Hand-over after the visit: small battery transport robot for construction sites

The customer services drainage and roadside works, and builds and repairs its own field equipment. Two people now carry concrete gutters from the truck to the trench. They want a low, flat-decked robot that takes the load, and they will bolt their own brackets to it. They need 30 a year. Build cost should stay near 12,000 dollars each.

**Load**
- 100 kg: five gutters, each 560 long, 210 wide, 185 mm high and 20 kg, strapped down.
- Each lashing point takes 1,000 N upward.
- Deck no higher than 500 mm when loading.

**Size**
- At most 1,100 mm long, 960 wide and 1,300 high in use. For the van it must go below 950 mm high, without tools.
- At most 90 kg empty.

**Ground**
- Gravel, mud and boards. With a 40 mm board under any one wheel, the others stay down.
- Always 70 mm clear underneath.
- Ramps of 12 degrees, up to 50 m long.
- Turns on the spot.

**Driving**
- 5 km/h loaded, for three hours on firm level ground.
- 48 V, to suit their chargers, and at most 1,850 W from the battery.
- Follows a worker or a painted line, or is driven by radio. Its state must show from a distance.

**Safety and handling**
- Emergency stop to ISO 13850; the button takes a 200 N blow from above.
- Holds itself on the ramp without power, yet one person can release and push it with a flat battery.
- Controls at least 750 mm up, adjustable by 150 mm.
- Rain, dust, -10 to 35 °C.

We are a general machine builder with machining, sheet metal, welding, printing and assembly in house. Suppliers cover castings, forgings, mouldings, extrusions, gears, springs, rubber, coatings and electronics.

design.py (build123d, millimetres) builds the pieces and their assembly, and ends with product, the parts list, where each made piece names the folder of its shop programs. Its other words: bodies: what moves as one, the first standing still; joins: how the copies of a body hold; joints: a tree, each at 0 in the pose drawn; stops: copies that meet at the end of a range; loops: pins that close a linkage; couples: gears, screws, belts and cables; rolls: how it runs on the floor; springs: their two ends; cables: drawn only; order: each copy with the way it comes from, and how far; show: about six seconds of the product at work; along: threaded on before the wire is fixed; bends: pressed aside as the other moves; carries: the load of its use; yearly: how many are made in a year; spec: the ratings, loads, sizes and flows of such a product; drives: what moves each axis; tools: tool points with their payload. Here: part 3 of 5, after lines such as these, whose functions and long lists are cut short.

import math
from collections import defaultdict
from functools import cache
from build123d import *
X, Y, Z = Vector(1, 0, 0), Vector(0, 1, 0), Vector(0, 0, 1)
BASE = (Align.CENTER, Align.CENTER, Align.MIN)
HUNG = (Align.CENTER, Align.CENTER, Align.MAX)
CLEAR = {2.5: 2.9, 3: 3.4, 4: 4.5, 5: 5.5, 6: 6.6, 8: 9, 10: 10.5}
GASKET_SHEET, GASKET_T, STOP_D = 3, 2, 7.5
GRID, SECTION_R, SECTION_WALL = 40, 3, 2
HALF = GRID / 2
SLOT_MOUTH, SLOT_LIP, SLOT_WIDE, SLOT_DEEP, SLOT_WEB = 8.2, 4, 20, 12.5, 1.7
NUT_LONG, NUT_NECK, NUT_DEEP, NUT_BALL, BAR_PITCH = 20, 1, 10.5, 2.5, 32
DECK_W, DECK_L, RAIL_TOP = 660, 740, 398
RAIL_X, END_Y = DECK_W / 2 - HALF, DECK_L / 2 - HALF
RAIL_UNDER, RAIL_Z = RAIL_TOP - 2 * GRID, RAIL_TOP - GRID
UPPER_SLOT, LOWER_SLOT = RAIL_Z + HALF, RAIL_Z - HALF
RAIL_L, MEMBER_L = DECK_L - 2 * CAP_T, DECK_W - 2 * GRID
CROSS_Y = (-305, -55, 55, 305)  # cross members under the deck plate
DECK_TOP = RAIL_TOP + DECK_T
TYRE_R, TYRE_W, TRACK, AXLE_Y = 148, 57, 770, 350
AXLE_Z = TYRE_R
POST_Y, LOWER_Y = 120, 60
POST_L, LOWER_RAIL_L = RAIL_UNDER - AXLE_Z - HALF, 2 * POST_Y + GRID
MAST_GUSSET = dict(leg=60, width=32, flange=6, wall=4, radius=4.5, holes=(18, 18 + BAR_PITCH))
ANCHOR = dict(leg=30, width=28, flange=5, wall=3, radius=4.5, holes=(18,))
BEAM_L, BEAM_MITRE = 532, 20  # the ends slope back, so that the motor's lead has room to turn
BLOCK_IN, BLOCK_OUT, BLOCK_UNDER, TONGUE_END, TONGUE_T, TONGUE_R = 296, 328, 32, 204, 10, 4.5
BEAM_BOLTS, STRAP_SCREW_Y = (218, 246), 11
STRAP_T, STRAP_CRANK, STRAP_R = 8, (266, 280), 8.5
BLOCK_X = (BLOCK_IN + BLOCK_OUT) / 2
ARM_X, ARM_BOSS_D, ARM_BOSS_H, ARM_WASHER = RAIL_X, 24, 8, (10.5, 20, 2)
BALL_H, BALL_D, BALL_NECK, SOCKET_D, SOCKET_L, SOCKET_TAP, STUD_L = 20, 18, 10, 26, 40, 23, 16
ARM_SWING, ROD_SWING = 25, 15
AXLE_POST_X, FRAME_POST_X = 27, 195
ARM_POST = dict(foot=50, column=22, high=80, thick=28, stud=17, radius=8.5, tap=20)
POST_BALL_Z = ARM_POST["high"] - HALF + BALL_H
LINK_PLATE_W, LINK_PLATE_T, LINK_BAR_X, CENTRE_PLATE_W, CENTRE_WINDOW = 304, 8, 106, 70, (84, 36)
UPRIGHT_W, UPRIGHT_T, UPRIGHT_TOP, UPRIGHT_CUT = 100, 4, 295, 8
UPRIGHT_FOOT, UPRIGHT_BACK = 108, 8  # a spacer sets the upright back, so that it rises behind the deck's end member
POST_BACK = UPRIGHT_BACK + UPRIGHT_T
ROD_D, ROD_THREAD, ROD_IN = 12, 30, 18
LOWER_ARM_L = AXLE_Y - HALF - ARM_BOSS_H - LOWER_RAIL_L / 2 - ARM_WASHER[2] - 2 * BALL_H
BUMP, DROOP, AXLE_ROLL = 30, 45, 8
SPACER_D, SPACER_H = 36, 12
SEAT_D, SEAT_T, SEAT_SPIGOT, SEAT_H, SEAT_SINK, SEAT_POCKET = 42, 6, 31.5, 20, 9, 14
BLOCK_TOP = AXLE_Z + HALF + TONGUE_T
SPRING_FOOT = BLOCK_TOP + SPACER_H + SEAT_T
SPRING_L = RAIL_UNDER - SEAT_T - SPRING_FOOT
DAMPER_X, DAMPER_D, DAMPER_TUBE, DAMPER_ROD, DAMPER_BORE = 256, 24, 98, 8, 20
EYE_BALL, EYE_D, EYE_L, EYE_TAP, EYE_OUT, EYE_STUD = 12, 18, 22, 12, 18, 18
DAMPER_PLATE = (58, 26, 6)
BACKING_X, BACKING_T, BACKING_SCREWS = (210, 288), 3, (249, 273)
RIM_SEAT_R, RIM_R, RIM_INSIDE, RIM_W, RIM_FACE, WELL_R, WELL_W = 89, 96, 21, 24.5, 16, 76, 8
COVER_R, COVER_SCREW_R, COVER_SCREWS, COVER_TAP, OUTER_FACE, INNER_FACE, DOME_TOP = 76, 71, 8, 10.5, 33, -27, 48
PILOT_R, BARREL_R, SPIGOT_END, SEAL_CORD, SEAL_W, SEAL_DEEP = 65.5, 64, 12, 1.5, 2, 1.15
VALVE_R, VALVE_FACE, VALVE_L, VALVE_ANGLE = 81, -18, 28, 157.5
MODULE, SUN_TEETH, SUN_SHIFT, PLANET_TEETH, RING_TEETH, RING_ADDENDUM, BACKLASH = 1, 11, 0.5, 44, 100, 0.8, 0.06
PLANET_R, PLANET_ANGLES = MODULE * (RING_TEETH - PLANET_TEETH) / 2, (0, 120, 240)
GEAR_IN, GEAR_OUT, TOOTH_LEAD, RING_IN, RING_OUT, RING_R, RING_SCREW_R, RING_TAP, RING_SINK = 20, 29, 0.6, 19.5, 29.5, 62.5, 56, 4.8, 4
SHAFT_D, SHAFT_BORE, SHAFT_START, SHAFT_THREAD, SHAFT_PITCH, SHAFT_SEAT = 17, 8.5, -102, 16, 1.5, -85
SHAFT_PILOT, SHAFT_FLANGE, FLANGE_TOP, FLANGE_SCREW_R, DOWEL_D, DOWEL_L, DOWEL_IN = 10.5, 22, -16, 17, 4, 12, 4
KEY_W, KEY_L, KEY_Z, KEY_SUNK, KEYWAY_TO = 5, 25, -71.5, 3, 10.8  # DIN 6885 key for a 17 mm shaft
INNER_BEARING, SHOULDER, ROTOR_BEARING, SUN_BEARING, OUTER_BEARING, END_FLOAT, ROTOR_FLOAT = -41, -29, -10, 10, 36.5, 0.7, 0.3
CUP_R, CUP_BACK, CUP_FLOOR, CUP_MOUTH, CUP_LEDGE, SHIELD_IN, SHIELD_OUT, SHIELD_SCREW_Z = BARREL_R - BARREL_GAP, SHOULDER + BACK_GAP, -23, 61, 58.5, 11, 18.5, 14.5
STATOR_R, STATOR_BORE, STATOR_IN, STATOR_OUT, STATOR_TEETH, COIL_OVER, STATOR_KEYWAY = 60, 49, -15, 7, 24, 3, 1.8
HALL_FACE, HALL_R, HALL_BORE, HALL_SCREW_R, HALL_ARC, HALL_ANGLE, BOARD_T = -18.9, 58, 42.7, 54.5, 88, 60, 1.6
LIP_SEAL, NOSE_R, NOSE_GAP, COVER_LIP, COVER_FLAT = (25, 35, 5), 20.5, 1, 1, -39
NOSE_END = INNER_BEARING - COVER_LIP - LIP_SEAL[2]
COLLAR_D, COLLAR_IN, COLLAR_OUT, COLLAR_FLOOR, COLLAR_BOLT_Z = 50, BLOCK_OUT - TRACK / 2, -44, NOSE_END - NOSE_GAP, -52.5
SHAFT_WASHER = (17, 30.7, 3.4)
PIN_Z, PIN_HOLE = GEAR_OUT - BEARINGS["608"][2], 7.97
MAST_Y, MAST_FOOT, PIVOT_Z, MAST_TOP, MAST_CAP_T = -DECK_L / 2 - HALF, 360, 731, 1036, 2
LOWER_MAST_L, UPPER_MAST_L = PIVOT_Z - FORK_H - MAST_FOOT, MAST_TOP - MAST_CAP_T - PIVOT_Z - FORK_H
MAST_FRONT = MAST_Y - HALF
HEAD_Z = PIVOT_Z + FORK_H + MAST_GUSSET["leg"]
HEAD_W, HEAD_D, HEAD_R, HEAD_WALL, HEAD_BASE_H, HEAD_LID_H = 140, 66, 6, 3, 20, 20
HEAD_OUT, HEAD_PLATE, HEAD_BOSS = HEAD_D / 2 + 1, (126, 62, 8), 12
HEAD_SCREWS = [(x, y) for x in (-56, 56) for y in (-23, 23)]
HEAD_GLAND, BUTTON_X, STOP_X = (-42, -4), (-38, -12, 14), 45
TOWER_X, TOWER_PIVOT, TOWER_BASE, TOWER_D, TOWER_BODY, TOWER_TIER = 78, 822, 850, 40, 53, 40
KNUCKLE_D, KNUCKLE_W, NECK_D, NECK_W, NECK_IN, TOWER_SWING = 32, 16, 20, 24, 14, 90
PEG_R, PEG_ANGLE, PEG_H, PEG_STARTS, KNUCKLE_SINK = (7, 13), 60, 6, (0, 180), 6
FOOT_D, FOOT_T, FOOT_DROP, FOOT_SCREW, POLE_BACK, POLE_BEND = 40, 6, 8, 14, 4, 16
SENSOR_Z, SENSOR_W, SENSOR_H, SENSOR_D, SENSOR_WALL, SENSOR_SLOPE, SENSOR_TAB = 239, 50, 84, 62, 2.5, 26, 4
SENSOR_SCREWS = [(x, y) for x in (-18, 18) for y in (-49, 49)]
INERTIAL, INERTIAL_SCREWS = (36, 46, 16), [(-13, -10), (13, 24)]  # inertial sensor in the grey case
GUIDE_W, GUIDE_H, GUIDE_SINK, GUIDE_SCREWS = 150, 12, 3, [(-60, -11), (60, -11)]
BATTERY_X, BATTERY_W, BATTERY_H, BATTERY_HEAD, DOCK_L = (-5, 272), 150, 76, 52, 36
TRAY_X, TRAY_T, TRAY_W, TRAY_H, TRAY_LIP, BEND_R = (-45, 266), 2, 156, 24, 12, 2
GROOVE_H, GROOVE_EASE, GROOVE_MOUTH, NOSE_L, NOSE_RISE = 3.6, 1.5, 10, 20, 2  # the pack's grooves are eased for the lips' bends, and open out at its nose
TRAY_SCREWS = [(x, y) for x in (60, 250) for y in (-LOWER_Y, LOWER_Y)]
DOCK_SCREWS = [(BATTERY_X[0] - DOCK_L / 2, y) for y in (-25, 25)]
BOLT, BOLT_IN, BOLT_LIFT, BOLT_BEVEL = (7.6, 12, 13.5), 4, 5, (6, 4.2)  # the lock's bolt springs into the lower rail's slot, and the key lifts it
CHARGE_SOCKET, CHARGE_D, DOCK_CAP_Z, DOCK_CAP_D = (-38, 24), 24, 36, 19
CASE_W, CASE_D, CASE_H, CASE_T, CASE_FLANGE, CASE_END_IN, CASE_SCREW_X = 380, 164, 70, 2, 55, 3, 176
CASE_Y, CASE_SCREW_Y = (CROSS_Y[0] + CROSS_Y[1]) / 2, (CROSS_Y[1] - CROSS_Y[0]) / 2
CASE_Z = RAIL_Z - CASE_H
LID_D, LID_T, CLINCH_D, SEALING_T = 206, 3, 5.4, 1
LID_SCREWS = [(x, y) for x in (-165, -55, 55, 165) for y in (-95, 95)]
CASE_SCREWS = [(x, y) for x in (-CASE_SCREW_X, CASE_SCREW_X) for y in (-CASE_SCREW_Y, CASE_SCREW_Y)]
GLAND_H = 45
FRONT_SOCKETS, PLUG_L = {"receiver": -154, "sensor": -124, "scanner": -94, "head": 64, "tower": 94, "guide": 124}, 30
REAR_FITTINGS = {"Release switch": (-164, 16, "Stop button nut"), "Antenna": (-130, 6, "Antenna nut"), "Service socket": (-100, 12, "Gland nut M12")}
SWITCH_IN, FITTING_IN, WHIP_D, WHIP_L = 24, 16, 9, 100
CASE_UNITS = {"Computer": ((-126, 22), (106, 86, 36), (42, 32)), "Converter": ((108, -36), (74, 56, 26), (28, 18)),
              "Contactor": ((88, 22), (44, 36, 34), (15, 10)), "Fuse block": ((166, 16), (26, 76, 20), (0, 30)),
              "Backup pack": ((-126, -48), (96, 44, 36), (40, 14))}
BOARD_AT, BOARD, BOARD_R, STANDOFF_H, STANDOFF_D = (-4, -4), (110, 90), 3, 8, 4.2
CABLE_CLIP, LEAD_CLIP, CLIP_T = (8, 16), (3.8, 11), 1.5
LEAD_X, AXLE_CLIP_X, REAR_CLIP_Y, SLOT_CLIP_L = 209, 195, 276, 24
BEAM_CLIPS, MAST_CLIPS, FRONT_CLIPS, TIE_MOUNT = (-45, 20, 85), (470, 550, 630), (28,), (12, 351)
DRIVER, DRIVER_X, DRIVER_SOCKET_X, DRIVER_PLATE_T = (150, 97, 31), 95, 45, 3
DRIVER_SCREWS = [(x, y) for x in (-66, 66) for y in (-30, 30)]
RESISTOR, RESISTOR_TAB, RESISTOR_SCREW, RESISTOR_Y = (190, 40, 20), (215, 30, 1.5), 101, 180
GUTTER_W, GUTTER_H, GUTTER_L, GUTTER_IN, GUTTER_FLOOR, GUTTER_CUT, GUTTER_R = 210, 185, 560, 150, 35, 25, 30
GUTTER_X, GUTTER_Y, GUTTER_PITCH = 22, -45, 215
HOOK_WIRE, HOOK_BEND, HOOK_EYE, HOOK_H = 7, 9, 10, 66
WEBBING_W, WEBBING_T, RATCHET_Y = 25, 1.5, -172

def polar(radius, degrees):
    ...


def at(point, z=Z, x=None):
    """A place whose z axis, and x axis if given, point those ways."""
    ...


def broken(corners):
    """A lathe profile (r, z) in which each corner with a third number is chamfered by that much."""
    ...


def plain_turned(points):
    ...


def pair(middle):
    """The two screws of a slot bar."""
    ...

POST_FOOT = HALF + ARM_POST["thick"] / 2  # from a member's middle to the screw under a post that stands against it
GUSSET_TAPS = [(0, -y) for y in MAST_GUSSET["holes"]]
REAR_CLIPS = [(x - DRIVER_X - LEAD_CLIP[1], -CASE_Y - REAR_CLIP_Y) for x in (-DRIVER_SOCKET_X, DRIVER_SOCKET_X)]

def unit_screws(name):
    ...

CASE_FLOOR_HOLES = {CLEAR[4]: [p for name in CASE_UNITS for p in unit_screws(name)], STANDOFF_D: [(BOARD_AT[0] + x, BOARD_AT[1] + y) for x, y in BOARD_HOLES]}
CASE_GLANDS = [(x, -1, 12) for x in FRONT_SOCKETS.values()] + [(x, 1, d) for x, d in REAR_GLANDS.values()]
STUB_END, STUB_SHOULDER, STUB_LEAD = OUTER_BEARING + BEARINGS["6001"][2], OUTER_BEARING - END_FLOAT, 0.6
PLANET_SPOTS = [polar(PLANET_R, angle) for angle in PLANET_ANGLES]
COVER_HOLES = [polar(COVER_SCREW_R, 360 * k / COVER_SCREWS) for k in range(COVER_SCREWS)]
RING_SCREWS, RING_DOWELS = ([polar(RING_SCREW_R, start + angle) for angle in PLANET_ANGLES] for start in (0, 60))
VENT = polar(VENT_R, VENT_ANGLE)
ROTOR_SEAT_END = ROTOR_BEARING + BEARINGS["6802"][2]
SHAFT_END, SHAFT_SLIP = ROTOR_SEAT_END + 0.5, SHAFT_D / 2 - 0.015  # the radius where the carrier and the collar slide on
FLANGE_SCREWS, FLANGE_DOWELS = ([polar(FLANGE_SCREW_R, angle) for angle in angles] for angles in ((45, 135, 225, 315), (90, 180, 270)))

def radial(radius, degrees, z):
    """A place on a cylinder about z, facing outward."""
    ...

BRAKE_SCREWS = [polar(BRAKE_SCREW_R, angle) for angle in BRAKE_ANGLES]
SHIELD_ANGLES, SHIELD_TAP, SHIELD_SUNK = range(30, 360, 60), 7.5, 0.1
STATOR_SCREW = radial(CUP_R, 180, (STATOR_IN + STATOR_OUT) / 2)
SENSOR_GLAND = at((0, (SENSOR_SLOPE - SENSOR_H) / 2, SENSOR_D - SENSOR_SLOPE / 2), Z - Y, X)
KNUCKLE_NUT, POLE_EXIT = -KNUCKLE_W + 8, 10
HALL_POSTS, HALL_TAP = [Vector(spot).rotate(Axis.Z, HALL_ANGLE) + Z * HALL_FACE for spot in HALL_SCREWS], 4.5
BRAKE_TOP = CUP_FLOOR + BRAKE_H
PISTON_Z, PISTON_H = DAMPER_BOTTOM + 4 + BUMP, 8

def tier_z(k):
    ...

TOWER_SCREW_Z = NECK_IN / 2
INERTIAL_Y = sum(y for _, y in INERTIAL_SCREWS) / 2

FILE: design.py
def battery_section(ribs):
    w = BATTERY_W / 2
    with BuildSketch(Plane.YZ) as sketch:
        with Locations((0, TRAY_T + BATTERY_H / 2)):
            RectangleRounded(BATTERY_W, BATTERY_H, 5)
        with Locations(*[(side * w, TRAY_H - TRAY_T / 2) for side in (-1, 1)]):
            Rectangle(2 * TRAY_LIP - 4, GROOVE_H, mode=Mode.SUBTRACT)
        with Locations(*[(side * w, TRAY_H - (TRAY_T + GROOVE_H) / 2) for side in (-1, 1)]):
            RegularPolygon(GROOVE_EASE, 4, mode=Mode.SUBTRACT)
        with Locations(*[(side * LOWER_Y, TRAY_T) for side in (-1, 1)]):
            Rectangle(12, 6, mode=Mode.SUBTRACT)
        if ribs:
            with Locations(*[(side * w, 33 + 9.5 * k) for side in (-1, 1) for k in range(ribs)]):
                Rectangle(3, 2, mode=Mode.SUBTRACT)
    return sketch.sketch


def battery_spigot(tight=0):
    """On the pack's end, in its case"""
    with BuildPart() as part:
        with BuildSketch(Plane.YZ.offset(BATTERY_X[1])), Locations((0, TRAY_T + BATTERY_H / 2)):
            RectangleRounded(BATTERY_W - 2 * TRAY_LIP + tight, BATTERY_H - 10 + tight, 3)
        extrude(amount=-8)
    return part.part


@cache
def make_battery():
    """z = 0 is the tray's underside."""
    with BuildPart() as part:
        extrude(Pos(BATTERY_X[0], 0, 0) * battery_section(5), BATTERY_X[1] - BATTERY_X[0], dir=X)
        add(battery_spigot(), mode=Mode.SUBTRACT)
        for side in (-1, 1):
            with BuildSketch(Plane.XZ.offset(side * BATTERY_W / 2)), Locations((BATTERY_X[0], TRAY_H - TRAY_T / 2)):
                Polygon((0, -GROOVE_MOUTH / 2), (NOSE_L, -GROOVE_H / 2), (NOSE_L, GROOVE_H / 2), (0, GROOVE_MOUTH / 2), align=None)
            extrude(amount=TRAY_LIP - 2, both=True, mode=Mode.SUBTRACT)
        with BuildSketch(Plane.XZ), Locations((BATTERY_X[0], TRAY_T)):
            Polygon((0, 0), (NOSE_L / 2, 0), (0, NOSE_RISE), align=None)
        extrude(amount=BATTERY_W / 2, both=True, mode=Mode.SUBTRACT)
    return part.part


BATTERY_END, BATTERY_KEY = BATTERY_X[1] + BATTERY_HEAD, (10, 24)


@cache
def make_battery_head():
    """The pack's end with its carrying handle, key lock and charge socket."""
    top = TRAY_T + BATTERY_H
    with BuildPart() as part:
        extrude(Pos(BATTERY_X[1], 0, 0) * battery_section(0), BATTERY_HEAD, dir=X)
        add(battery_spigot(0.08))
        with Locations((BATTERY_END, 0, top)):
            Box(2 * BATTERY_HEAD - 24, BATTERY_W, 52, mode=Mode.SUBTRACT)
        with Locations((BATTERY_END - 28, 0, top - 14)):
            Box(40, BATTERY_W - 24, 14, align=BASE)
            Box(16, BATTERY_W - 52, 14, align=BASE, mode=Mode.SUBTRACT)
        with Locations(at((BATTERY_END, *BATTERY_KEY), X)):
            Hole(9, 20)
        with Locations(at((BATTERY_END, *CHARGE_SOCKET), X)):
            Hole(CHARGE_D / 2 - 3, 14)
        with Locations((RAIL_X, BATTERY_KEY[0], -BOLT_IN)):
            Box(BOLT[0] + 0.2, BOLT[1] + 0.2, BOLT[2] + BOLT_LIFT, align=BASE, mode=Mode.SUBTRACT)
    return part.part


@cache
def make_battery_bolt():
    """Its bevel rides up over the rail as the pack is pushed home."""
    (thick, wide, high), (run, rise) = BOLT, BOLT_BEVEL
    with BuildPart() as part:
        with BuildSketch(Plane.XZ), Locations((-thick / 2, 0)):
            Polygon((run, 0), (thick, 0), (thick, high), (0, high), (0, rise), align=None)
        extrude(amount=wide / 2, both=True)
    return part.part


def plug_cap(d):
    return plain_turned(broken([(0, -4), (d / 2 - 3, -4), (d / 2 - 3, 0), (d / 2, 0), (d / 2, 3, 1), (d / 4, 3), (d / 4, 2), (0, 2)]))


@cache
def make_charge_cap():
    return plug_cap(CHARGE_D)


@cache
def make_dock_cap():
    return plug_cap(DOCK_CAP_D)


DOCK_CAP = at((BATTERY_X[0] - DOCK_L / 2, 11 - BATTERY_W / 2, DOCK_CAP_Z), -Y)


@cache
def make_battery_key():
    """The switch's barrel with the key in it, and the spare key on its ring."""
    with BuildPart() as part:
        Cylinder(9, 20, align=HUNG)
        Cylinder(10.5, 2, align=BASE)
        Box(20, 2.5, 18, align=BASE)
        with Locations((8, 0, 12)):
            Box(56, 2, 8, align=(Align.MIN, Align.CENTER, Align.MIN))
    return part.part


@cache
def make_battery_dock():
    with BuildPart() as part:
        with Locations((BATTERY_X[0] - DOCK_L / 2, 0, TRAY_T)):
            Box(DOCK_L, BATTERY_W - 22, BATTERY_H, align=BASE)
        fillet(part.edges().group_by(Axis.Z)[-1], 4)
        with Locations(*[(x, y, TRAY_T) for x, y in DOCK_SCREWS]):
            Cylinder(2, 10, align=BASE, mode=Mode.SUBTRACT)
        with Locations(DOCK_CAP):
            Hole(DOCK_CAP_D / 2 - 3, 4)
    return part.part


@cache
def make_p_clip(radius, tab):
    """A P-clip round y, its screw at the origin."""
    with BuildPart() as part:
        with Locations(at((tab, 0, radius + CLIP_T), Y)):
            Cylinder(radius + CLIP_T, 12)
            Hole(radius)
        with Locations((tab / 2 - 3, 0, 0)):
            Box(tab + 6, 12, CLIP_T, align=BASE)
        Hole(CLEAR[4] / 2)
    return part.part


@cache
def make_slot_clip():
    """Springs into a slot's mouth along x, over a cable; z = 0 is the member's face."""
    with BuildPart() as part:
        Box(SLOT_CLIP_L, SLOT_MOUTH + 0.06, SLOT_LIP - 0.2, align=HUNG)
        with Locations((0, 0, -1.2)):
            Box(SLOT_CLIP_L, SLOT_MOUTH - 2, SLOT_LIP, align=HUNG, mode=Mode.SUBTRACT)
    return part.part


@cache
def make_tie_mount():
    with BuildPart() as part:
        with BuildSketch():
            RectangleRounded(13, 13, 1.5)
        extrude(amount=6)
        with Locations((0, 0, 3)):
            Box(5, 13, 2, mode=Mode.SUBTRACT)
    return part.part


@cache
def make_gutter():
    with BuildPart() as part:
        with BuildSketch(Plane.YZ) as section:
            Rectangle(GUTTER_W, GUTTER_H, align=(Align.CENTER, Align.MIN))
            chamfer(section.vertices().group_by(Axis.Y)[0], GUTTER_CUT)
            with Locations((0, GUTTER_FLOOR)):
                RectangleRounded(GUTTER_IN, GUTTER_H, GUTTER_R, align=(Align.CENTER, Align.MIN), mode=Mode.SUBTRACT)
        extrude(amount=GUTTER_L / 2, both=True)
    return part.part


HOOK_EYE_OUT, HOOK_SEAT = -4, 1


@cache
def make_hook():
    """Its tip comes up through the anchor's hole at the origin; -y is outward."""
    out = -2 * HOOK_BEND
    with BuildPart() as part:
        with BuildLine(Plane.YZ) as path:
            Line((0, 18), (0, HOOK_SEAT))
            ThreePointArc((0, HOOK_SEAT), (-HOOK_BEND, HOOK_SEAT - HOOK_BEND), (out, HOOK_SEAT))
            FilletPolyline((out, HOOK_SEAT), (out, 30), (-HOOK_EYE_OUT - 5, HOOK_H - 8.5), radius=15)
        with BuildSketch(Plane.XY.offset(18)):
            Circle(HOOK_WIRE / 2 - 0.2)
        sweep(path=path.line)
        with Locations(at((0, -HOOK_EYE_OUT, HOOK_H), X)):
            Torus(HOOK_EYE, HOOK_WIRE / 2)
    return part.part


HOOK_Z = LOWER_SLOT + ANCHOR["holes"][0] - ANCHOR["flange"]
LOAD_TOP = DECK_TOP + GUTTER_H + GUTTER_FLOOR
SPOOL_Y, SPOOL_Z, SPOOL_R = 30, 16, 7
# The knot's turns, from the gutter's brim, and how far each stands out
KNOT = [([(-26, 4), (-10, -24), (12, -32), (14, 14), (-6, 24)], 12), ([(6, -36), (36, -24), (62, 6), (22, 8)], 16), ([(-8, 2), (2, -26), (16, -2), (34, 20), (6, 26)], 21)]

@cache
def make_webbing():
    """From hook to hook over the gutters, with the spare length knotted in front."""
    eye_y, eye_z, loop = DECK_L / 2 + ANCHOR["holes"][0] + HOOK_EYE_OUT, HOOK_Z + HOOK_H + HOOK_EYE, HOOK_WIRE / 2 + 0.3
    low, high, brim = GUTTER_PITCH + GUTTER_W / 2, (GUTTER_PITCH + GUTTER_W) / 2 - GUTTER_CUT, DECK_TOP + GUTTER_H
    run = [(-eye_y, eye_z + loop + 0.5), (GUTTER_Y - low, brim), (GUTTER_Y - high, LOAD_TOP), (GUTTER_Y + high, LOAD_TOP), (GUTTER_Y + low, brim), (eye_y, eye_z + loop + 0.5)]
    outward = [(-1, 0), (-0.8, 0.8), (-0.1, 1), (0.1, 1), (0.6, 0.9), (1, 0.6)]
    with BuildPart() as part:
        with BuildSketch(Plane.YZ):
            Polygon(*run, *[(y + WEBBING_T * u, z + WEBBING_T * v) for (y, z), (u, v) in zip(run, outward)][::-1], align=None)
        extrude(amount=WEBBING_W / 2, both=True)
        with BuildSketch(Plane.XZ):
            Polygon((-3, eye_z), (3, eye_z), (WEBBING_W / 2 + 1, brim - 40), (WEBBING_W, 2 * LOAD_TOP), (-WEBBING_W, 2 * LOAD_TOP), (-WEBBING_W / 2 - 1, brim - 40), align=None)
        extrude(amount=DECK_L, both=True, mode=Mode.INTERSECT)
        with Locations(*[at((0, side * eye_y, eye_z), Y) for side in (-1, 1)]):
            Cylinder(loop + WEBBING_T, 5)
            Cylinder(loop, 5, mode=Mode.SUBTRACT)
        for corners, thick in KNOT:
            with BuildSketch(Plane.XZ.offset(low - GUTTER_Y + 0.5)) as turn:
                Polygon(*[(x, brim + z) for x, z in corners], align=None)
                fillet(turn.vertices(), 5)
            extrude(amount=thick)
        spare = [(GUTTER_Y - low - 4, brim), (GUTTER_Y - high, LOAD_TOP), (RATCHET_Y, LOAD_TOP)]
        with BuildSketch(Plane.YZ.offset(WEBBING_W)):
            Polygon(*spare, *[(y, z + 3 * WEBBING_T) for y, z in spare[::-1]], align=None)
        extrude(amount=WEBBING_W)
        with Locations(at((0, RATCHET_Y + SPOOL_Y, LOAD_TOP + SPOOL_Z), X)):
            Cylinder(SPOOL_Z - 0.5, WEBBING_W)
            Cylinder(SPOOL_R, WEBBING_W, mode=Mode.SUBTRACT)
    return part.part


@cache
def make_ratchet():
    with BuildPart() as part:
        with BuildSketch(Plane.YZ.offset(WEBBING_W / 2 + 1)):
            with Locations((SPOOL_Y, SPOOL_Z)):
                Circle(SPOOL_Z)
            Polygon((SPOOL_Y, 0), (SPOOL_Y, 22), (-46, 14), (-46, 0), align=None)
            Polygon((SPOOL_Y, 2 * SPOOL_Z), (-84, 42), (-84, 32), (SPOOL_Y, 20), align=None)
        extrude(amount=3)
        mirror(about=Plane.YZ)
        for y, z, r, width in ((SPOOL_Y, SPOOL_Z, SPOOL_R, 42), (-38, 7, 4, 40), (-80, 37, 6, 34), (-30, 31, 3, 34)):
            with Locations(at((0, y, z), X)):
                Cylinder(r, width)
    return part.part


# ---------------------------------------------------------------- where everything goes, and in which order

places = defaultdict(list)  # piece: the place of each copy
bodies = defaultdict(list, frame=[])
loaded = defaultdict(list)  # T-slot member: the nuts that slide into it
joins, joints, loops, couples, drives, springs, stops, bends, wheels = ([] for _ in range(9))
STILL = Location()


def place(piece, body, *spots):
    """Adds copies of a piece to a body, and gives their names."""
    names = [f"{piece}-{len(places[piece]) + k + 1}" for k in range(len(spots))]
    places[piece] += spots
    bodies[body] += names
    return names


def way(site, vector):
    return [round(v, 4) + 0.0 for v in (site * Pos(Vector(vector))).position - site.position]


def spot(site, point):
    return [round(v, 3) + 0.0 for v in (site * Pos(Vector(point))).position]


def place_of(name):
    piece, _, number = name.rpartition("-")
    return places[piece][int(number) - 1]


def put(names, direction=None, travel=40, site=STILL):
    return {"put": names} if direction is None else {"put": names, "from": way(site, direction), "travel": travel}


def drive_in(names, travel=60):
    """Screws, nuts and glands go in along their own axes."""
    by_axis = defaultdict(list)
    for name in names:
        by_axis[tuple(way(place_of(name), Z))].append(name)
    return [put(group, axis, travel) for axis, group in by_axis.items()]


def bench(name, steps, direction=None, travel=40, site=STILL):
    """A sub-assembly, built aside and then brought in."""
    return [{"group": name, "steps": steps}, put([f"@{name}"], direction, travel, site)]


def with_nuts(name):
    """A member, and its slot nuts slid in from the end."""
    return [put([name]), *([put(loaded[name], Z, DECK_L, place_of(name))] if loaded[name] else [])]


def slot_screws(screw, body, rail, point, normal, grip, nut="Slot nut", site=STILL):
    """Screws through a grip into a nut or bar in the rail's slot; point lies on the rail's face."""
    seat = at(spot(site, point), way(site, normal), way(place_of(rail), Z))
    loaded[rail] += place(nut, body, seat)
    return place(screw, body, *[seat * Pos(x, 0, grip) for x in (pair(0) if nut == "Slot bar" else (0,))])


def sealed_screws(screw, size, body, seats):
    """Screws through a wall, each on a bonded seal. Gives their steps."""
    washers = place(f"Sealing washer M{size}", body, *seats)
    return drive_in(washers, 10) + drive_in(place(screw, body, *[seat * Pos(0, 0, SEALING_T) for seat in seats]), 15)


def slot_clips(body, rail, points, normal, site=STILL):
    """Clips that keep a cable in a rail's slot. Gives their step."""
    clips = place("Slot clip", body, *[at(spot(site, point), way(site, normal), way(place_of(rail), Z)) for point in points])
    joins.extend([name, rail, "clamp"] for name in clips)
    return put(clips, normal, 10, site)


def bracket_place(corner, first, second, wall):
    """A bracket whose flanges run two ways from the corner, with its side wall toward wall."""
    return at(corner, -wall, first if first.cross(second).dot(wall) < 0 else second)


def hinge(name, on, moves, point, axis, **more):
    joints.append({"name": name, "type": "hinge", "on": on, "moves": moves, "at": list(point), "axis": list(axis), **more})


def ball(name, on, moves, point, axis, swing):
    joints.append({"name": name, "type": "ball", "on": on, "moves": moves, "at": list(point), "axis": list(axis), "range": swing})


def bearing(name, inner_body, outer_body, site):
    return place(f"Inner ring {name}", inner_body, site) + place(f"Outer ring {name}", outer_body, site)


def motor_wheel(name, axle, hub, outward):
    """A geared hub motor: the rotor turns the sun, fixed planets turn the ring, and the ring turns the shell."""
    wheel, rotor = f"{name} wheel", f"{name} rotor"
    facing = lambda spots, z, side: [hub * at((x, y, z), Z * side) for x, y in spots]
    [shaft], [carrier], [stator], [winding], [brake], [shield], [spider] = (
        place(piece, axle, hub) for piece in ("Wheel shaft", "Stator carrier", "Stator", "Winding", "Brake", "End shield", "Planet carrier"))
    [disc], [ring], [sun], [brake_disc] = (place(piece, rotor, hub) for piece in ("Rotor disc", "Rotor ring", "Sun gear", "Brake disc"))
    [rim], [tyre], [outer], [inner], [gear] = (place(piece, wheel, hub) for piece in ("Rim", "Tyre", "Outer cover", "Inner cover", "Ring gear"))
    seals = place("Cover seal", wheel, *[hub * Pos(0, 0, side * (RIM_FACE - SEAL_DEEP / 2)) for side in (-1, 1)])
    valve = place("Valve", wheel, hub * at((*polar(VALVE_R, VALVE_ANGLE), VALVE_FACE), -Z))
    inner_screws, outer_screws = place("Button screw M4x20", wheel, *facing(COVER_HOLES, INNER_FACE, -1)), place("Button screw M4x25", wheel, *facing(COVER_HOLES, OUTER_FACE, 1))
    ring_dowels, ring_screws = place("Dowel", wheel, *facing(RING_DOWELS, RING_OUT + DOWEL_IN, -1)), place("Screw M3x10", wheel, *facing(RING_SCREWS, RING_IN + RING_SINK, -1))
    flange_dowels, flange_screws = place("Dowel", axle, *facing(FLANGE_DOWELS, FLANGE_TOP, -1)), place("Sunk screw M5x12", axle, *facing(FLANGE_SCREWS, CUP_BACK, -1))
    shield_screws = place("Sunk screw M3x8", axle, *[hub * radial(CUP_R - SHIELD_SUNK, angle, SHIELD_SCREW_Z) for angle in SHIELD_ANGLES])
    stator_screw = place("Stator screw", axle, hub * STATOR_SCREW * Pos(0, 0, STATOR_R - STATOR_KEYWAY + 5 - CUP_R))
    brake_screws = place("Screw M3x25", axle, *facing(BRAKE_SCREWS, BRAKE_TOP, 1))
    hall = place("Hall board", axle, hub * Pos(0, 0, HALL_FACE - BOARD_T) * Rot(0, 0, HALL_ANGLE))
    hall_screws = place("Pan screw", axle, *[hub * at(post - Z * BOARD_T, -Z) for post in HALL_POSTS])
    main, end = bearing("6203", axle, wheel, hub * Pos(0, 0, INNER_BEARING)), bearing("6001", axle, wheel, hub * Pos(0, 0, OUTER_BEARING))
    nose, neck = bearing("6802", axle, rotor, hub * Pos(0, 0, ROTOR_BEARING)), bearing("608", rotor, axle, hub * Pos(0, 0, SUN_BEARING))
    wave = place("Wave washer", axle, hub * Pos(0, 0, STUB_SHOULDER))
    lip_seal, vent = place("Lip seal", wheel, hub * Pos(0, 0, NOSE_END)), place("Vent", wheel, hub * at((*VENT, COVER_FLAT), -Z))
    track, track_seal = place("Seal sleeve", axle, hub), place("Sleeve seal", axle, hub * Pos(0, 0, COLLAR_FLOOR + SEAL_W / 2))
    collar_site = at(hub.position, way(hub, Z), outward)
    collar = place("Collar", axle, collar_site)
    collar_bolt = place("Collar bolt", axle, collar_site * at((SHAFT_SLIP + 30, 0, COLLAR_BOLT_Z), X))
    key = place("Key", axle, hub * at((SHAFT_D / 2 - KEY_SUNK, 0, KEY_Z), X, Z))
    seal, sleeve = place("Lead seal", axle, hub * Pos(0, 0, SHAFT_START)), place("Lead sleeve", axle, hub)
    hinge(wheel, axle, wheel, hub.position, X)
    hinge(rotor, axle, rotor, spot(hub, (0, 0, ROTOR_SEAT_END)), X)
    up, down = (lambda names, travel=30, side=side: put(names, Z * side, travel, hub) for side in (1, -1))
    planet_steps = [put([shield])]
    for k, (angle, point) in enumerate(zip(PLANET_ANGLES, PLANET_SPOTS)):
        body, axis = f"{name} planet {k + 1}", hub * Pos(*point)
        [planet] = place("Planet gear", body, axis * Rot(0, 0, angle * (1 + SUN_TEETH / PLANET_TEETH) + 180 / PLANET_TEETH))
        [pin], rings = place("Planet pin", axle, axis), bearing("608", axle, body, axis * Pos(0, 0, PIN_Z))
        hinge(body, axle, body, spot(axis, (0, 0, PIN_Z + 3.5)), X)
        couples.append({"follows": body, "drive": wheel, "ratio": RING_TEETH / PLANET_TEETH, "between": [planet, gear]})
        if k == 0:  # the sun meshes with all three planets and is coupled to one
            couples.append({"follows": rotor, "drive": body, "ratio": -PLANET_TEETH / SUN_TEETH, "between": [sun, planet]})
        joins.extend([[pin, shield, "press"], [pin, spider, "press"], [rings[1], planet, "press"]])
        planet_steps += [up([pin], 20), *bench(body, [put([planet]), up(rings, 15)], Z, 20, hub)]
    # The tyre's beads are stretched over their seats and held there by its air
    joins.extend([*both, "press"] for both in (
        (lip_seal[0], inner), (ring, disc), (sun, disc), (seal[0], shaft), (sleeve[0], shaft), (tyre, rim), (main[1], inner), (end[1], outer), (nose[1], disc), (neck[0], sun),
        *((dowel, part) for dowel in flange_dowels for part in (shaft, carrier)), *((dowel, part) for dowel in ring_dowels for part in (outer, gear))))
    joins.append([stator, carrier, "glue"])
    drives.append({"joint": wheel, "by": [stator, ring], "rated": 36, "peak": 60, "speed": 645, "brake": True})
    wheels.append([wheel, tyre])
    return [
        put([shaft]), down(seal), put(sleeve, X, 25, hub), down([carrier], 130), *drive_in(flange_screws, 20), down(flange_dowels, 20),
        up([brake, brake_disc], 50), *drive_in(brake_screws, 50),
        *bench(f"{name} stator", [put([stator, winding]), down(hall, 10), *drive_in(hall_screws, 15)], Z, 50, hub), *drive_in(stator_screw, 10),
        *bench(rotor, [put([disc]), down(nose), down([ring]), *bench(f"{name} sun", [put([sun]), down(neck)], Z, 20, hub)], Z, 50, hub),
        *bench(f"{name} planets", [*planet_steps, up([spider], 15)], Z, 30, hub), *drive_in(shield_screws, 15), up(wave, 15),
        *bench(f"{name} rim", [put([rim]), *drive_in(valve, 15), up([tyre], 60), up([seals[1]], 15),
                               *bench(f"{name} outer cover", [put([outer]), down(end, 40), down([gear]), *drive_in(ring_screws, 25), down(ring_dowels)], Z, 20, hub),
                               *drive_in(outer_screws, 35)], Z, 80, hub),
        down([seals[0]], 100),
        *bench(f"{name} inner cover", [put([inner]), up(main, 40), down(lip_seal, 10), *drive_in(vent, 15)], -Z, 100, hub), *drive_in(inner_screws, 30),
        down(track, 70), down(track_seal, 70), down(collar, 70), *drive_in(collar_bolt, 25), put(key, X, 10, hub)]


def link(name, axle, rod, on_frame, on_axle):
    """A rod with a ball joint at each end: an arm's studs point along it, a lateral rod's down. Gives the steps that fit it."""
    a, b, axial = Vector(on_frame), Vector(on_axle), rod == "Arm rod"
    [bar] = place(rod, name, at((a + b) / 2, b - a, Z))
    steps, kind = [put([bar])], "Arm" if axial else "Link"
    for here, there, body in ((a, b, "frame"), (b, a, axle)):
        along = (there - here).normalized()
        socket, stud = (at(here, along, X), at(here, along, X)) if axial else (at(here, Z, along), at(here, Z, X))
        steps += [put(place("Jam nut", name, at(here + along * SOCKET_L, along)), -along, ROD_THREAD + 5),
                  put(place(f"{kind} socket", name, socket) + place(f"{kind} stud", body, stud), -along, ROD_THREAD)]
    return bench(name, steps, (b - a).normalized() if axial else Z, 30)


def lower_arm(name, axle, site, x):
    """From a lower rail's end to a wheel carrier. Gives its steps."""
    face, out = -LOWER_RAIL_L / 2, way(site, -Y)
    washer = place("Washer M10", "frame", site * at((x, face, AXLE_Z), -Y))
    inner, outer = (spot(site, (x, face - ARM_WASHER[2] - BALL_H - reach, AXLE_Z)) for reach in (0, LOWER_ARM_L))
    ball(name, "frame", name, inner, out, [-ARM_SWING, ARM_SWING])
    loops.append({"between": [name, axle], "at": outer, "axis": out, "type": "ball"})
    return [*drive_in(washer, 10), *link(name, axle, "Arm rod", inner, outer)]


def arm_post(body, rail, site, x, back=0):
    """A post against a member and on the plate under it; the site lies in the member's middle, with +y toward the rods. Gives its steps, and its ball."""
    post = place("Arm post", body, site * at((x, HALF + back, 0), Y, -X))
    screws = slot_screws("Screw M8x50" if back else "Screw M8x40", body, rail, (x, HALF, 0), Y, back + ARM_POST["thick"], "Slot bar", site)
    foot_screw = place("Screw M10x25", body, site * at((x, back + POST_FOOT, -HALF - LINK_PLATE_T), -Z))
    return [put(post, Y, 50, site), *drive_in(screws, 60), *drive_in(foot_screw, 30)], spot(site, (x, HALF + back + ARM_POST["stud"], POST_BALL_Z))


def plate_screws(body, rail, site, x):
    """The screws of a plate under a member; the site lies in the member's middle. Gives their step."""
    return drive_in(slot_screws("Screw M8x20", body, rail, (x, 0, -HALF), -Z, LINK_PLATE_T, "Slot bar", site), 25)


def damper(name, axle, site, x, end_member, beam):
    """A damper outside the deck's end, between two oblong plates. Gives the steps on the frame, on the axle, and its own."""
    side, face = math.copysign(1, x), -DECK_L / 2
    bar_x, screw_x, thick = x - side * BAR_PITCH / 2, x - side * BAR_PITCH, DAMPER_PLATE[2]
    backing = place("Backing plate", "frame", site * at((0, face - BACKING_T * (side < 0), RAIL_Z), -Y * side, X * side))
    backing_screws = [name for bolt in BACKING_SCREWS for name in slot_screws("Button screw M8x12", "frame", end_member, (side * bolt, face, UPPER_SLOT), -Y, BACKING_T, site=site)]
    steps, balls = [], []
    for body, rail, z, under, screw in (("frame", end_member, LOWER_SLOT, BACKING_T, "Screw M8x20"), (axle, beam, AXLE_Z, 0, "Screw M8x16")):
        loaded[rail] += place("Slot bar", body, site * at((bar_x, face, z), -Y, X))
        oblong = place("Damper plate", body, site * at((bar_x, face - under, z), -Y, X))
        steps.append([put(oblong, -Y, 20, site), *drive_in(place(screw, body, site * at((screw_x, face - under - thick, z), -Y)), 25)])
        balls.append(Vector(spot(site, (x, face - under - thick - EYE_OUT, z))))
    (top, bottom), out = balls, Vector(way(site, -Y))
    along = (top - bottom).normalized()
    tube_body, rod_body, facing = f"{name} damper tube", f"{name} damper rod", (out - along * out.dot(along)).normalized()
    unit = place("Damper tube", tube_body, at(bottom, along)) + place("Damper rod", rod_body, at(bottom, along))
    foot = place("Damper foot", tube_body, at(bottom + along * EYE_L, along))
    lower = place("Damper eye", tube_body, at(bottom, facing, along)) + place("Damper stud", axle, at(bottom, out, X))
    upper = place("Damper eye", rod_body, at(top, facing, -along)) + place("Damper stud", "frame", at(top, out, X))
    ball(f"{name} damper eye", "frame", rod_body, top, out, [-15, 15])
    joints.append({"name": f"{name} damper", "type": "slide", "on": rod_body, "moves": tube_body, "at": list(bottom + along * PISTON_Z), "axis": list(along), "range": [-DROOP, BUMP]})
    loops.append({"between": [tube_body, axle], "at": list(bottom), "axis": list(out), "type": "ball"})
    stops.extend({"joint": f"{name} damper", "at": end, "between": unit} for end in (-DROOP, BUMP))
    own = bench(f"{name} damper", [put(unit), put(foot, -along, 30), put(lower, -along, 20), put(upper, along, 20)], out, 30)
    return [put(backing, -Y, 20, site), *drive_in(backing_screws, 20), *steps[0]], steps[1], own


def corner(name, axle, site, side, rail):
    """A wheel on its carrier, with the spring above. Gives the steps on the frame and on the axle."""
    own = site * Pos(0, -AXLE_Y, AXLE_Z) * Rot(0, 0, 90 - 90 * side)
    hub = own * at((TRACK / 2, 0, 0), X, -Z)
    wheel_steps = motor_wheel(name, axle, hub, way(site, -Y))
    carrier, strap = place("Wheel carrier" if side > 0 else "Mirrored carrier", axle, own), place("Carrier strap", axle, own)
    washer, nut = place("Shaft washer", axle, own * at((BLOCK_IN, 0, 0), -X)), place("Shaft nut", axle, own * at((BLOCK_IN - SHAFT_WASHER[2], 0, 0), -X))
    bolts = place("Screw M6x70", axle, *[own * Pos(x, 0, HALF + TONGUE_T) for x in BEAM_BOLTS])
    bolt_nuts = place("Lock nut M6", axle, *[own * at((x, 0, -HALF - STRAP_T), -Z) for x in BEAM_BOLTS])
    strap_screws = place("Screw M6x20", axle, *[own * at((BLOCK_X, y, -BLOCK_UNDER - STRAP_T), -Z) for y in (-STRAP_SCREW_Y, STRAP_SCREW_Y)])
    x, y, _ = spot(own, (RAIL_X, 0, 0))
    spacer, seat = place("Seat spacer", axle, Pos(x, y, BLOCK_TOP)), place("Spring seat", axle, Pos(x, y, BLOCK_TOP + SPACER_H))
    seat_screw = place("Screw M8x35", axle, Pos(x, y, BLOCK_TOP + SPACER_H + SEAT_H - SEAT_SINK))
    [spring] = place("Spring", axle, Pos(x, y, SPRING_FOOT))
    springs.append({"copy": spring, "from": [axle, [x, y, SPRING_FOOT]], "to": ["frame", [x, y, SPRING_FOOT + SPRING_L]]})
    upper_seat = place("Spring seat", "frame", at((x, y, RAIL_UNDER), -Z))
    buffer = slot_screws("Bump stop", "frame", rail, (x, y, RAIL_UNDER), -Z, SEAT_H)
    bends.extend([buffer + seat, buffer + seat_screw])
    on_axle = [*bench(f"{name} wheel", [*wheel_steps, put(carrier, -X, 60, own), *drive_in(washer, 20), *drive_in(nut, 20)], X, 100, own),
               put(strap, -Z, 30), *drive_in(strap_screws, 25), *drive_in(bolts, 80), *drive_in(bolt_nuts, 20),
               put(spacer, Z, 20), put(seat, Z, 20), *drive_in(seat_screw, 50), put([spring], Z, 30)]
    return [put(upper_seat, -Z, 20), *drive_in(buffer, 40)], on_axle


SENSOR_FACE = at((0, -AXLE_Y + HALF + UPRIGHT_BACK, SENSOR_Z), -Y, X)


def axle_units(axle):
    """The inertial sensor in its case and the guide sensor, on the front axle."""
    face = SENSOR_FACE
    inertial = place("Inertial sensor", axle, face * Pos(0, INERTIAL_Y, 0))
    inertial_steps = sealed_screws("Screw M3x10", 3, axle, [face * at((x, y, -UPRIGHT_T), -Z) for x, y in INERTIAL_SCREWS])
    seal, case_site = place("Sensor gasket", axle, face), face * Pos(0, 0, GASKET_T)
    case, gland = place("Sensor case", axle, case_site), place("Gland M12", axle, case_site * SENSOR_GLAND)
    gland_nut = place("Gland nut M12", axle, case_site * SENSOR_GLAND * at((0, 0, -SENSOR_WALL), -Z, X))
    case_screws = place("Button screw M4x10", axle, *[case_site * Pos(x, y, SENSOR_TAB) for x, y in SENSOR_SCREWS])
    under = Pos(0, -AXLE_Y, AXLE_Z - HALF - LINK_PLATE_T)
    guide, guide_screws = place("Guide sensor", axle, under), place("Screw M4x16", axle, *[under * at((x, y, GUIDE_SINK - GUIDE_H), -Z) for x, y in GUIDE_SCREWS])
    return [put(inertial, -Y, 30), *inertial_steps, put(seal, -Y, 50),
            *bench("sensor case", [put(case), *drive_in(gland, 15), {"put": gland_nut, "path": [way(case_site * SENSOR_GLAND, -Z * 10), [0, 60, 0]]}], -Y, 50), *drive_in(case_screws, 15),
            put(guide, -Z, 20), *drive_in(guide_screws, 25)]


def axle_clips(axle, beam, middle):
    """Each motor's lead is clipped behind the beam, and the far one crosses in its top slot"""
    points = [(side * AXLE_CLIP_X, HALF, 0) for side in (-1, 1)]
    clips = place("Lead clip", axle, *[middle * at(point, Y, Z) for point in points])
    screws = [name for point in points for name in slot_screws("Button screw M4x12", axle, beam, point, Y, CLIP_T, "Slot nut M4", middle)]
    return [put(clips, Y, 20, middle), *drive_in(screws, 20), slot_clips(axle, beam, [(x, 0, HALF) for x in BEAM_CLIPS], Z, middle)]


def suspension(end, site, end_member, cross_member, rails):
    """One rigid axle with its links, springs and dampers. Gives the steps that hang it on the lower frame, those on the deck, and those of the dampers."""
    axle = f"{end} axle"
    middle, inside = site * Pos(0, -AXLE_Y, AXLE_Z), site * Pos(0, -LOWER_Y, AXLE_Z) * Rot(0, 0, 180)
    [beam] = place("Axle beam", axle, middle * at((-BEAM_L / 2, 0, 0), X, Z))
    spacer, upright = (place(piece, axle, middle * at((0, HALF + back, 0), Y, -X)) for piece, back in (("Upright spacer", 0), ("Upright", UPRIGHT_BACK)))
    link_plate = place("Link plate", axle, middle * Pos(0, 0, -HALF - LINK_PLATE_T))
    frame_steps, rod_steps, deck_steps, damper_steps = [], [], [], []
    axle_steps = [put(link_plate, -Z, 20), put(spacer, Y, 50, site), put(upright, Y, 50, site)]
    for side in (1, -1):
        left = way(site, X * side)[0] > 0
        name = f"{end} {'left' if left else 'right'}"
        on_frame, inner = arm_post("frame", cross_member, inside, -side * FRAME_POST_X)
        on_axle, outer = arm_post(axle, beam, middle, side * AXLE_POST_X, POST_BACK)
        above, below = corner(name, axle, site, side, rails[left])
        plates_above, plates_below, own = damper(name, axle, site, side * DAMPER_X, end_member, beam)
        frame_steps += plate_screws("frame", cross_member, inside, -side * FRAME_POST_X) + on_frame + lower_arm(f"{name} arm", axle, site, side * ARM_X)
        axle_steps += plate_screws(axle, beam, middle, side * LINK_BAR_X) + on_axle + below + plates_below
        deck_steps += above + plates_above
        damper_steps += own
        rod = f"{name} lateral rod"
        rod_steps += link(rod, axle, "Lateral rod", inner, outer)
        if side > 0:  # each ball turns freely on its stud; these ranges are what the other links leave it
            swing = {"tilt": [-AXLE_ROLL, AXLE_ROLL], "lean": [-ROD_SWING, ROD_SWING], "turn": [-5, 5]}
            ball(f"{end} rise", "frame", rod, inner, Z, swing)
            ball(f"{end} roll", rod, axle, outer, Z, swing)
        else:
            ball(rod, "frame", rod, inner, Z, [-ROD_SWING, ROD_SWING])
            loops.append({"between": [rod, axle], "at": outer, "axis": list(Z), "type": "ball"})
    axle_steps += axle_clips(axle, beam, middle) + (axle_units(axle) if end == "front" else [])
    # The arms' studs turn in their sockets, and draw the axle on as they are screwed in
    return [*frame_steps, *bench(axle, [*with_nuts(beam), *axle_steps], -Y, 60, site), *rod_steps], deck_steps, damper_steps


def joint_screws(name, heights):
    """The button screws in a member's tapped ends, whose heads slide into the rails' slots."""
    site = place_of(name)
    return place("Button screw M8x20", "frame", *[site * at((0, y, z), out) for y in heights for z, out in ((-SLOT_LIP, -Z), (MEMBER_L + SLOT_LIP, Z))])


def slid_in(name, screws):
    return bench(name, [*with_nuts(name), *drive_in(screws[name], 25)], Y, DECK_L + GRID)


def ladder(rails, members, screws):
    """Each member slides into the first rail; the second rail then slides over all their other screws."""
    return [*with_nuts(rails[0]), *(step for name in members for step in slid_in(name, screws)), *bench(rails[1], with_nuts(rails[1]), Y, DECK_L + GRID)]


def control_case(rails):
    """The welded pan with computer, control board, converter, contactor, fuses and backup pack; its lid goes on from above, and its leads plug in outside."""
    site, brim = Pos(0, CASE_Y, CASE_Z), Pos(0, CASE_Y, RAIL_Z)
    pan = place("Control case", "frame", site)
    ends = place("Case end", "frame", *[site * at((side * (CASE_W / 2 - CASE_END_IN - CASE_T), 0, 0), X * side, Y * side) for side in (-1, 1)])
    standoffs = place("Standoff", "frame", *[site * Pos(x, y) for x, y in CASE_FLOOR_HOLES[STANDOFF_D]])
    clinch_nuts = place("Clinch nut", "frame", *[brim * at((x, y, -CASE_T), -Z) for x, y in LID_SCREWS])
    joins.extend([*([name, pan[0], "weld"] for name in ends), *([name, pan[0], "press"] for name in standoffs + clinch_nuts)])  # the sheet flows into their grooves
    steps = [put(pan), put(ends, Z, CASE_H), put(standoffs + clinch_nuts, -Z, 15)]
    for size, wall in ((12, -1), (12, 1), (16, 1)):
        seats = [site * at((x, side * CASE_D / 2, GLAND_H), Y * side, X) for x, side, d in CASE_GLANDS if (d, side) == (size, wall)]
        pieces = [f"{name.capitalize()} socket" for name in FRONT_SOCKETS] if wall < 0 else [f"Gland M{size}"] * len(seats)
        fittings = [name for piece, seat in zip(pieces, seats) for name in place(piece, "frame", seat)]
        steps += drive_in(fittings, 40) + drive_in(place(f"Gland nut M{size}", "frame", *[seat * at((0, 0, -CASE_T), -Z, X) for seat in seats]), 15)
    for name, (x, _, nut) in REAR_FITTINGS.items():
        seat = site * at((x, CASE_D / 2, GLAND_H), Y, X)
        steps += drive_in(place(name, "frame", seat), 40) + drive_in(place(nut, "frame", seat * at((0, 0, -CASE_T), -Z, X)), SWITCH_IN)
    for name, ((x, y), _, _) in CASE_UNITS.items():
        cased = place(name, "frame", site * Pos(x, y, CASE_T))  # the computer slides back under the release switch
        steps += [{"put": cased, "path": [[0, -SWITCH_IN / 2, 0], [0, 0, 80]]} if name == "Computer" else put(cased, Z, 80),
                  *sealed_screws("Button screw M4x10", 4, "frame", [site * at((u, v, 0), -Z) for u, v in unit_screws(name)])]
    [fuse_cap] = place("Fuse cap", "frame", site * Pos(*CASE_UNITS["Fuse block"][0]))
    joins.append([fuse_cap, pan[0], "press"])
    steps += [put([fuse_cap], -Z, 15), put(place("Control board", "frame", site * Pos(*BOARD_AT, STANDOFF_H)), Z, 80),
              *drive_in(place("Screw M3x5", "frame", *[site * Pos(x, y, STANDOFF_H + BOARD_T) for x, y in CASE_FLOOR_HOLES[STANDOFF_D]]), 80)]
    screws = [name for x, y in CASE_SCREWS for name in slot_screws("Button screw M8x12", "frame", rails[y > 0], (x, CASE_Y + y, RAIL_Z), -Z, CASE_T)]
    seal, lid = place("Case gasket", "frame", brim), place("Case lid", "frame", brim * Pos(0, 0, GASKET_T))
    spacers = place("Lid spacer", "frame", *[brim * Pos(x, y) for x, y in LID_SCREWS])
    lid_screws = place("Button screw M4x10", "frame", *[brim * Pos(x, y, GASKET_T + LID_T) for x, y in LID_SCREWS])
    return [*bench("control case", steps, -Z, 100), *drive_in(screws, 100), put(seal, Z, 50), put(spacers, Z, 50), put(lid, Z, 50), *drive_in(lid_screws, 50)]


def driver_bay(rails):
    under = at((0, -CASE_Y, RAIL_Z), -Z, X)
    sheet = place("Driver plate", "frame", under)
    drivers = place("Motor driver", "frame", *[under * Pos(side * DRIVER_X, 0, DRIVER_PLATE_T) for side in (1, -1)])
    fixings = place("Button screw M4x10", "frame", *[under * at((side * DRIVER_X + x, y, 0), -Z) for side in (-1, 1) for x, y in DRIVER_SCREWS])
    screws = [name for x, y in CASE_SCREWS for name in slot_screws("Button screw M8x12", "frame", rails[y > 0], (x, y - CASE_Y, RAIL_Z), -Z, DRIVER_PLATE_T)]
    clinch_nuts = place("Clinch nut", "frame", *[under * at((x, y, 0), -Z) for x, y in REAR_CLIPS])
    joins.extend([name, sheet[0], "press"] for name in clinch_nuts)
    clips = place("Lead clip", "frame", *[under * Pos(x, y, DRIVER_PLATE_T) for x, y in REAR_CLIPS])
    fixings += place("Button screw M4x10", "frame", *[under * Pos(x, y, DRIVER_PLATE_T + CLIP_T) for x, y in REAR_CLIPS])
    return bench("drivers", [put(sheet), put(clinch_nuts, Z, 15), put(drivers + clips, -Z, 20), *drive_in(fixings, 15)], -Z, 60) + drive_in(screws, 60)


def resistor_site(side):
    return at((side * (RAIL_X - HALF), RESISTOR_Y, LOWER_SLOT), -X * side, Y)


def braking_resistors():
    """Gives the step for their nuts, which go in ahead of the rear end member, and their own steps."""
    steps, slot_nuts = [], []
    for side in (-1, 1):
        seats = [resistor_site(side) * Pos(end * RESISTOR_SCREW, 0) for end in (-1, 1)]
        slot_nuts += place("Slot nut M4", "frame", *seats)
        steps += [put(place("Braking resistor", "frame", resistor_site(side)), -X * side, 30),
                  *drive_in(place("Button screw M4x12", "frame", *[seat * Pos(0, 0, RESISTOR_TAB[2]) for seat in seats]), 30)]
    return put(slot_nuts, Y, DECK_L / 2), steps


def lead_clips(rails):
    """The front motors' leads hang in these along the left side"""
    points = [(LEAD_X + CABLE_CLIP[1], y, RAIL_Z) for y in CROSS_Y[:len(rails)]]
    clips = place("Cable clip", "frame", *[at(point, -Z, -X) for point in points])
    screws = [name for rail, point in zip(rails, points) for name in slot_screws("Button screw M4x12", "frame", rail, point, -Z, CLIP_T, "Slot nut M4")]
    return [put(clips, -Z, 20), *drive_in(screws, 20)]

def battery_bay(rails):
    """Gives the steps for the tray and, later, for the pack."""
    site = Pos(0, 0, AXLE_Z + HALF)
    tray, dock = place("Battery tray", "frame", site), place("Battery dock", "frame", site)
    tray_screws = [name for x, y in TRAY_SCREWS for name in slot_screws("Button screw M4x12", "frame", rails[y > 0], (x, y, 0), Z, TRAY_T, "Slot nut M4", site)]
    dock_screws = place("Button screw M4x10", "frame", *[site * at((x, y, 0), -Z) for x, y in DOCK_SCREWS])
    dock += place("Dock cap", "frame", site * DOCK_CAP)
    [body], [end] = place("Battery", "frame", site), place("Battery head", "frame", site)
    [key], [cap] = place("Battery key", "frame", site * at((BATTERY_END, *BATTERY_KEY), X, -Z)), place("Charge cap", "frame", site * at((BATTERY_END, *CHARGE_SOCKET), X))
    joins.extend([[end, body, "press"], [key, end, "press"], [cap, end, "press"]])  # the pack comes with its end and its key switch fitted and wired, and its key turns
    [bolt] = place("Battery bolt", "battery bolt", site * Pos(RAIL_X, BATTERY_KEY[0], -BOLT_IN))
    joints.append({"name": "battery lock", "type": "slide", "on": "frame", "moves": "battery bolt", "at": spot(site, (RAIL_X, BATTERY_KEY[0], 6)), "axis": list(Z), "range": [0, BOLT_LIFT]})
    stops.append({"joint": "battery lock", "at": BOLT_LIFT, "between": [bolt, end]})
    slide_in = {**put([body, end, key, cap, bolt], X, 360), "aside": {bolt: [0, 0, BOLT_LIFT]}}
    return [put(tray, Z, 30), *drive_in(tray_screws, 40), put(dock, Z, 40), *drive_in(dock_screws, 60)], [slide_in]


def head(upper_mast):
    """The control head on its gusset; its slot bar slides in the upper mast's front slot."""
    under = Pos(0, MAST_FRONT, HEAD_Z)
    gusset = place("Head gusset", "head", bracket_place(under.position, -Y, -Z, -X))
    seat = at((0, MAST_FRONT, HEAD_Z - sum(MAST_GUSSET["holes"]) / 2), -Y, Z)
    bar, bar_screws = place("Slot bar", "head", seat), place("Button screw M8x16", "head", *[seat * Pos(x, 0, MAST_GUSSET["flange"]) for x in pair(0)])
    sheet = place("Head plate", "head", under)
    sheet_screws = place("Button screw M8x14", "head", *[under * at((x, y, -MAST_GUSSET["flange"]), -Z) for x, y in GUSSET_TAPS])
    floor = under * Pos(0, -HEAD_OUT, HEAD_PLATE[2])
    gland, gland_nut = place("Gland M12", "head", floor * at((*HEAD_GLAND, 0), -Z)), place("Gland nut M12", "head", floor * Pos(*HEAD_GLAND, HEAD_WALL))
    base, seal = place("Head base", "head", floor), place("Head gasket", "head", floor * Pos(0, 0, HEAD_BASE_H))
    top = floor * Pos(0, 0, HEAD_BASE_H + GASKET_T + HEAD_LID_H)
    lid = place("Head lid", "head", top * at((0, 0, 0), -Z, X))
    inserts = place("Insert", "head", *[top * at((x, y, -HEAD_LID_H), -Z) for x, y in HEAD_SCREWS])
    joins.extend([name, lid[0], "press"] for name in inserts)  # knurled, and melted in
    buttons = place("Push button", "head", *[top * Pos(x, 0) for x in BUTTON_X]) + place("Stop button", "head", top * Pos(STOP_X, 0))
    nuts = place("Button nut", "head", *[top * at((x, 0, -HEAD_WALL), -Z, Y) for x in BUTTON_X]) + place("Stop button nut", "head", top * at((STOP_X, 0, -HEAD_WALL), -Z, Y))
    screws = place("Screw M4x35", "head", *[under * at((x, y - HEAD_OUT, 0), -Z) for x, y in HEAD_SCREWS])
    travel = MAST_TOP - MAST_CAP_T - seat.position.Z - BAR_PITCH / 2 - NUT_LONG / 2
    joints.append({"name": "head height", "type": "slide", "on": "upper mast", "moves": "head", "at": list(seat.position), "axis": list(Z), "range": [0, travel], "holds_by": [gusset[0], upper_mast]})
    box = [put(base), *drive_in(gland, 15), *drive_in(gland_nut, 25), put(sheet, -Z, 30), put(seal, Z, 20),
           *bench("head lid", [put(lid), *drive_in(inserts, 15), *drive_in(buttons, 40), *drive_in(nuts, 30)], Z, 30), *drive_in(screws, 45),
           put(gusset, -Z, 30), *drive_in(sheet_screws, 15)]
    return [put(bar, Z, UPPER_MAST_L), *bench("head", box, -Y, 30), *drive_in(bar_screws, 18)]


def signal_tower(upper_mast):
    site = at((TOWER_X, MAST_Y - POLE_BACK, TOWER_PIVOT), -Y, X)
    foot, knuckle = place("Tower foot", "upper mast", site), place("Tower knuckle", "tower", site)
    foot_screws = [name for z in (-FOOT_SCREW, FOOT_SCREW) for name in slot_screws("Screw M4x16", "upper mast", upper_mast, (HALF, MAST_Y, TOWER_PIVOT - FOOT_DROP + z), X, FOOT_T, "Slot nut M4")]
    screw, nut = place("Screw M6x25", "tower", site * Pos(0, 0, KNUCKLE_W - KNUCKLE_SINK)), place("Lock nut M6", "tower", site * at((0, 0, KNUCKLE_NUT), -Z, X))
    base = Pos(TOWER_X, MAST_Y, TOWER_BASE)
    lamp = place("Tower body", "tower", base) + [name for k, colour in enumerate(("Green", "Amber", "Red")) for name in place(f"{colour} lens", "tower", base * Pos(0, 0, tier_z(k)))]
    set_screw = place("Set screw", "tower", base * at((0, NECK_D / 2 - 0.15 + 10, TOWER_SCREW_Z), Y))
    hinge("tower hinge", "upper mast", "tower", site.position, Y, range=[0, TOWER_SWING], holds_by=knuckle + foot)
    stops.extend({"joint": "tower hinge", "at": end, "between": knuckle + foot} for end in (0, TOWER_SWING))
    return [put(foot, X, 20), *drive_in(foot_screws, 18),
            *bench("tower", [put(knuckle), *drive_in(nut, 15), put(lamp, Z, 25), *drive_in(set_screw, 15)], Y, 45), *drive_in(screw, 35)]
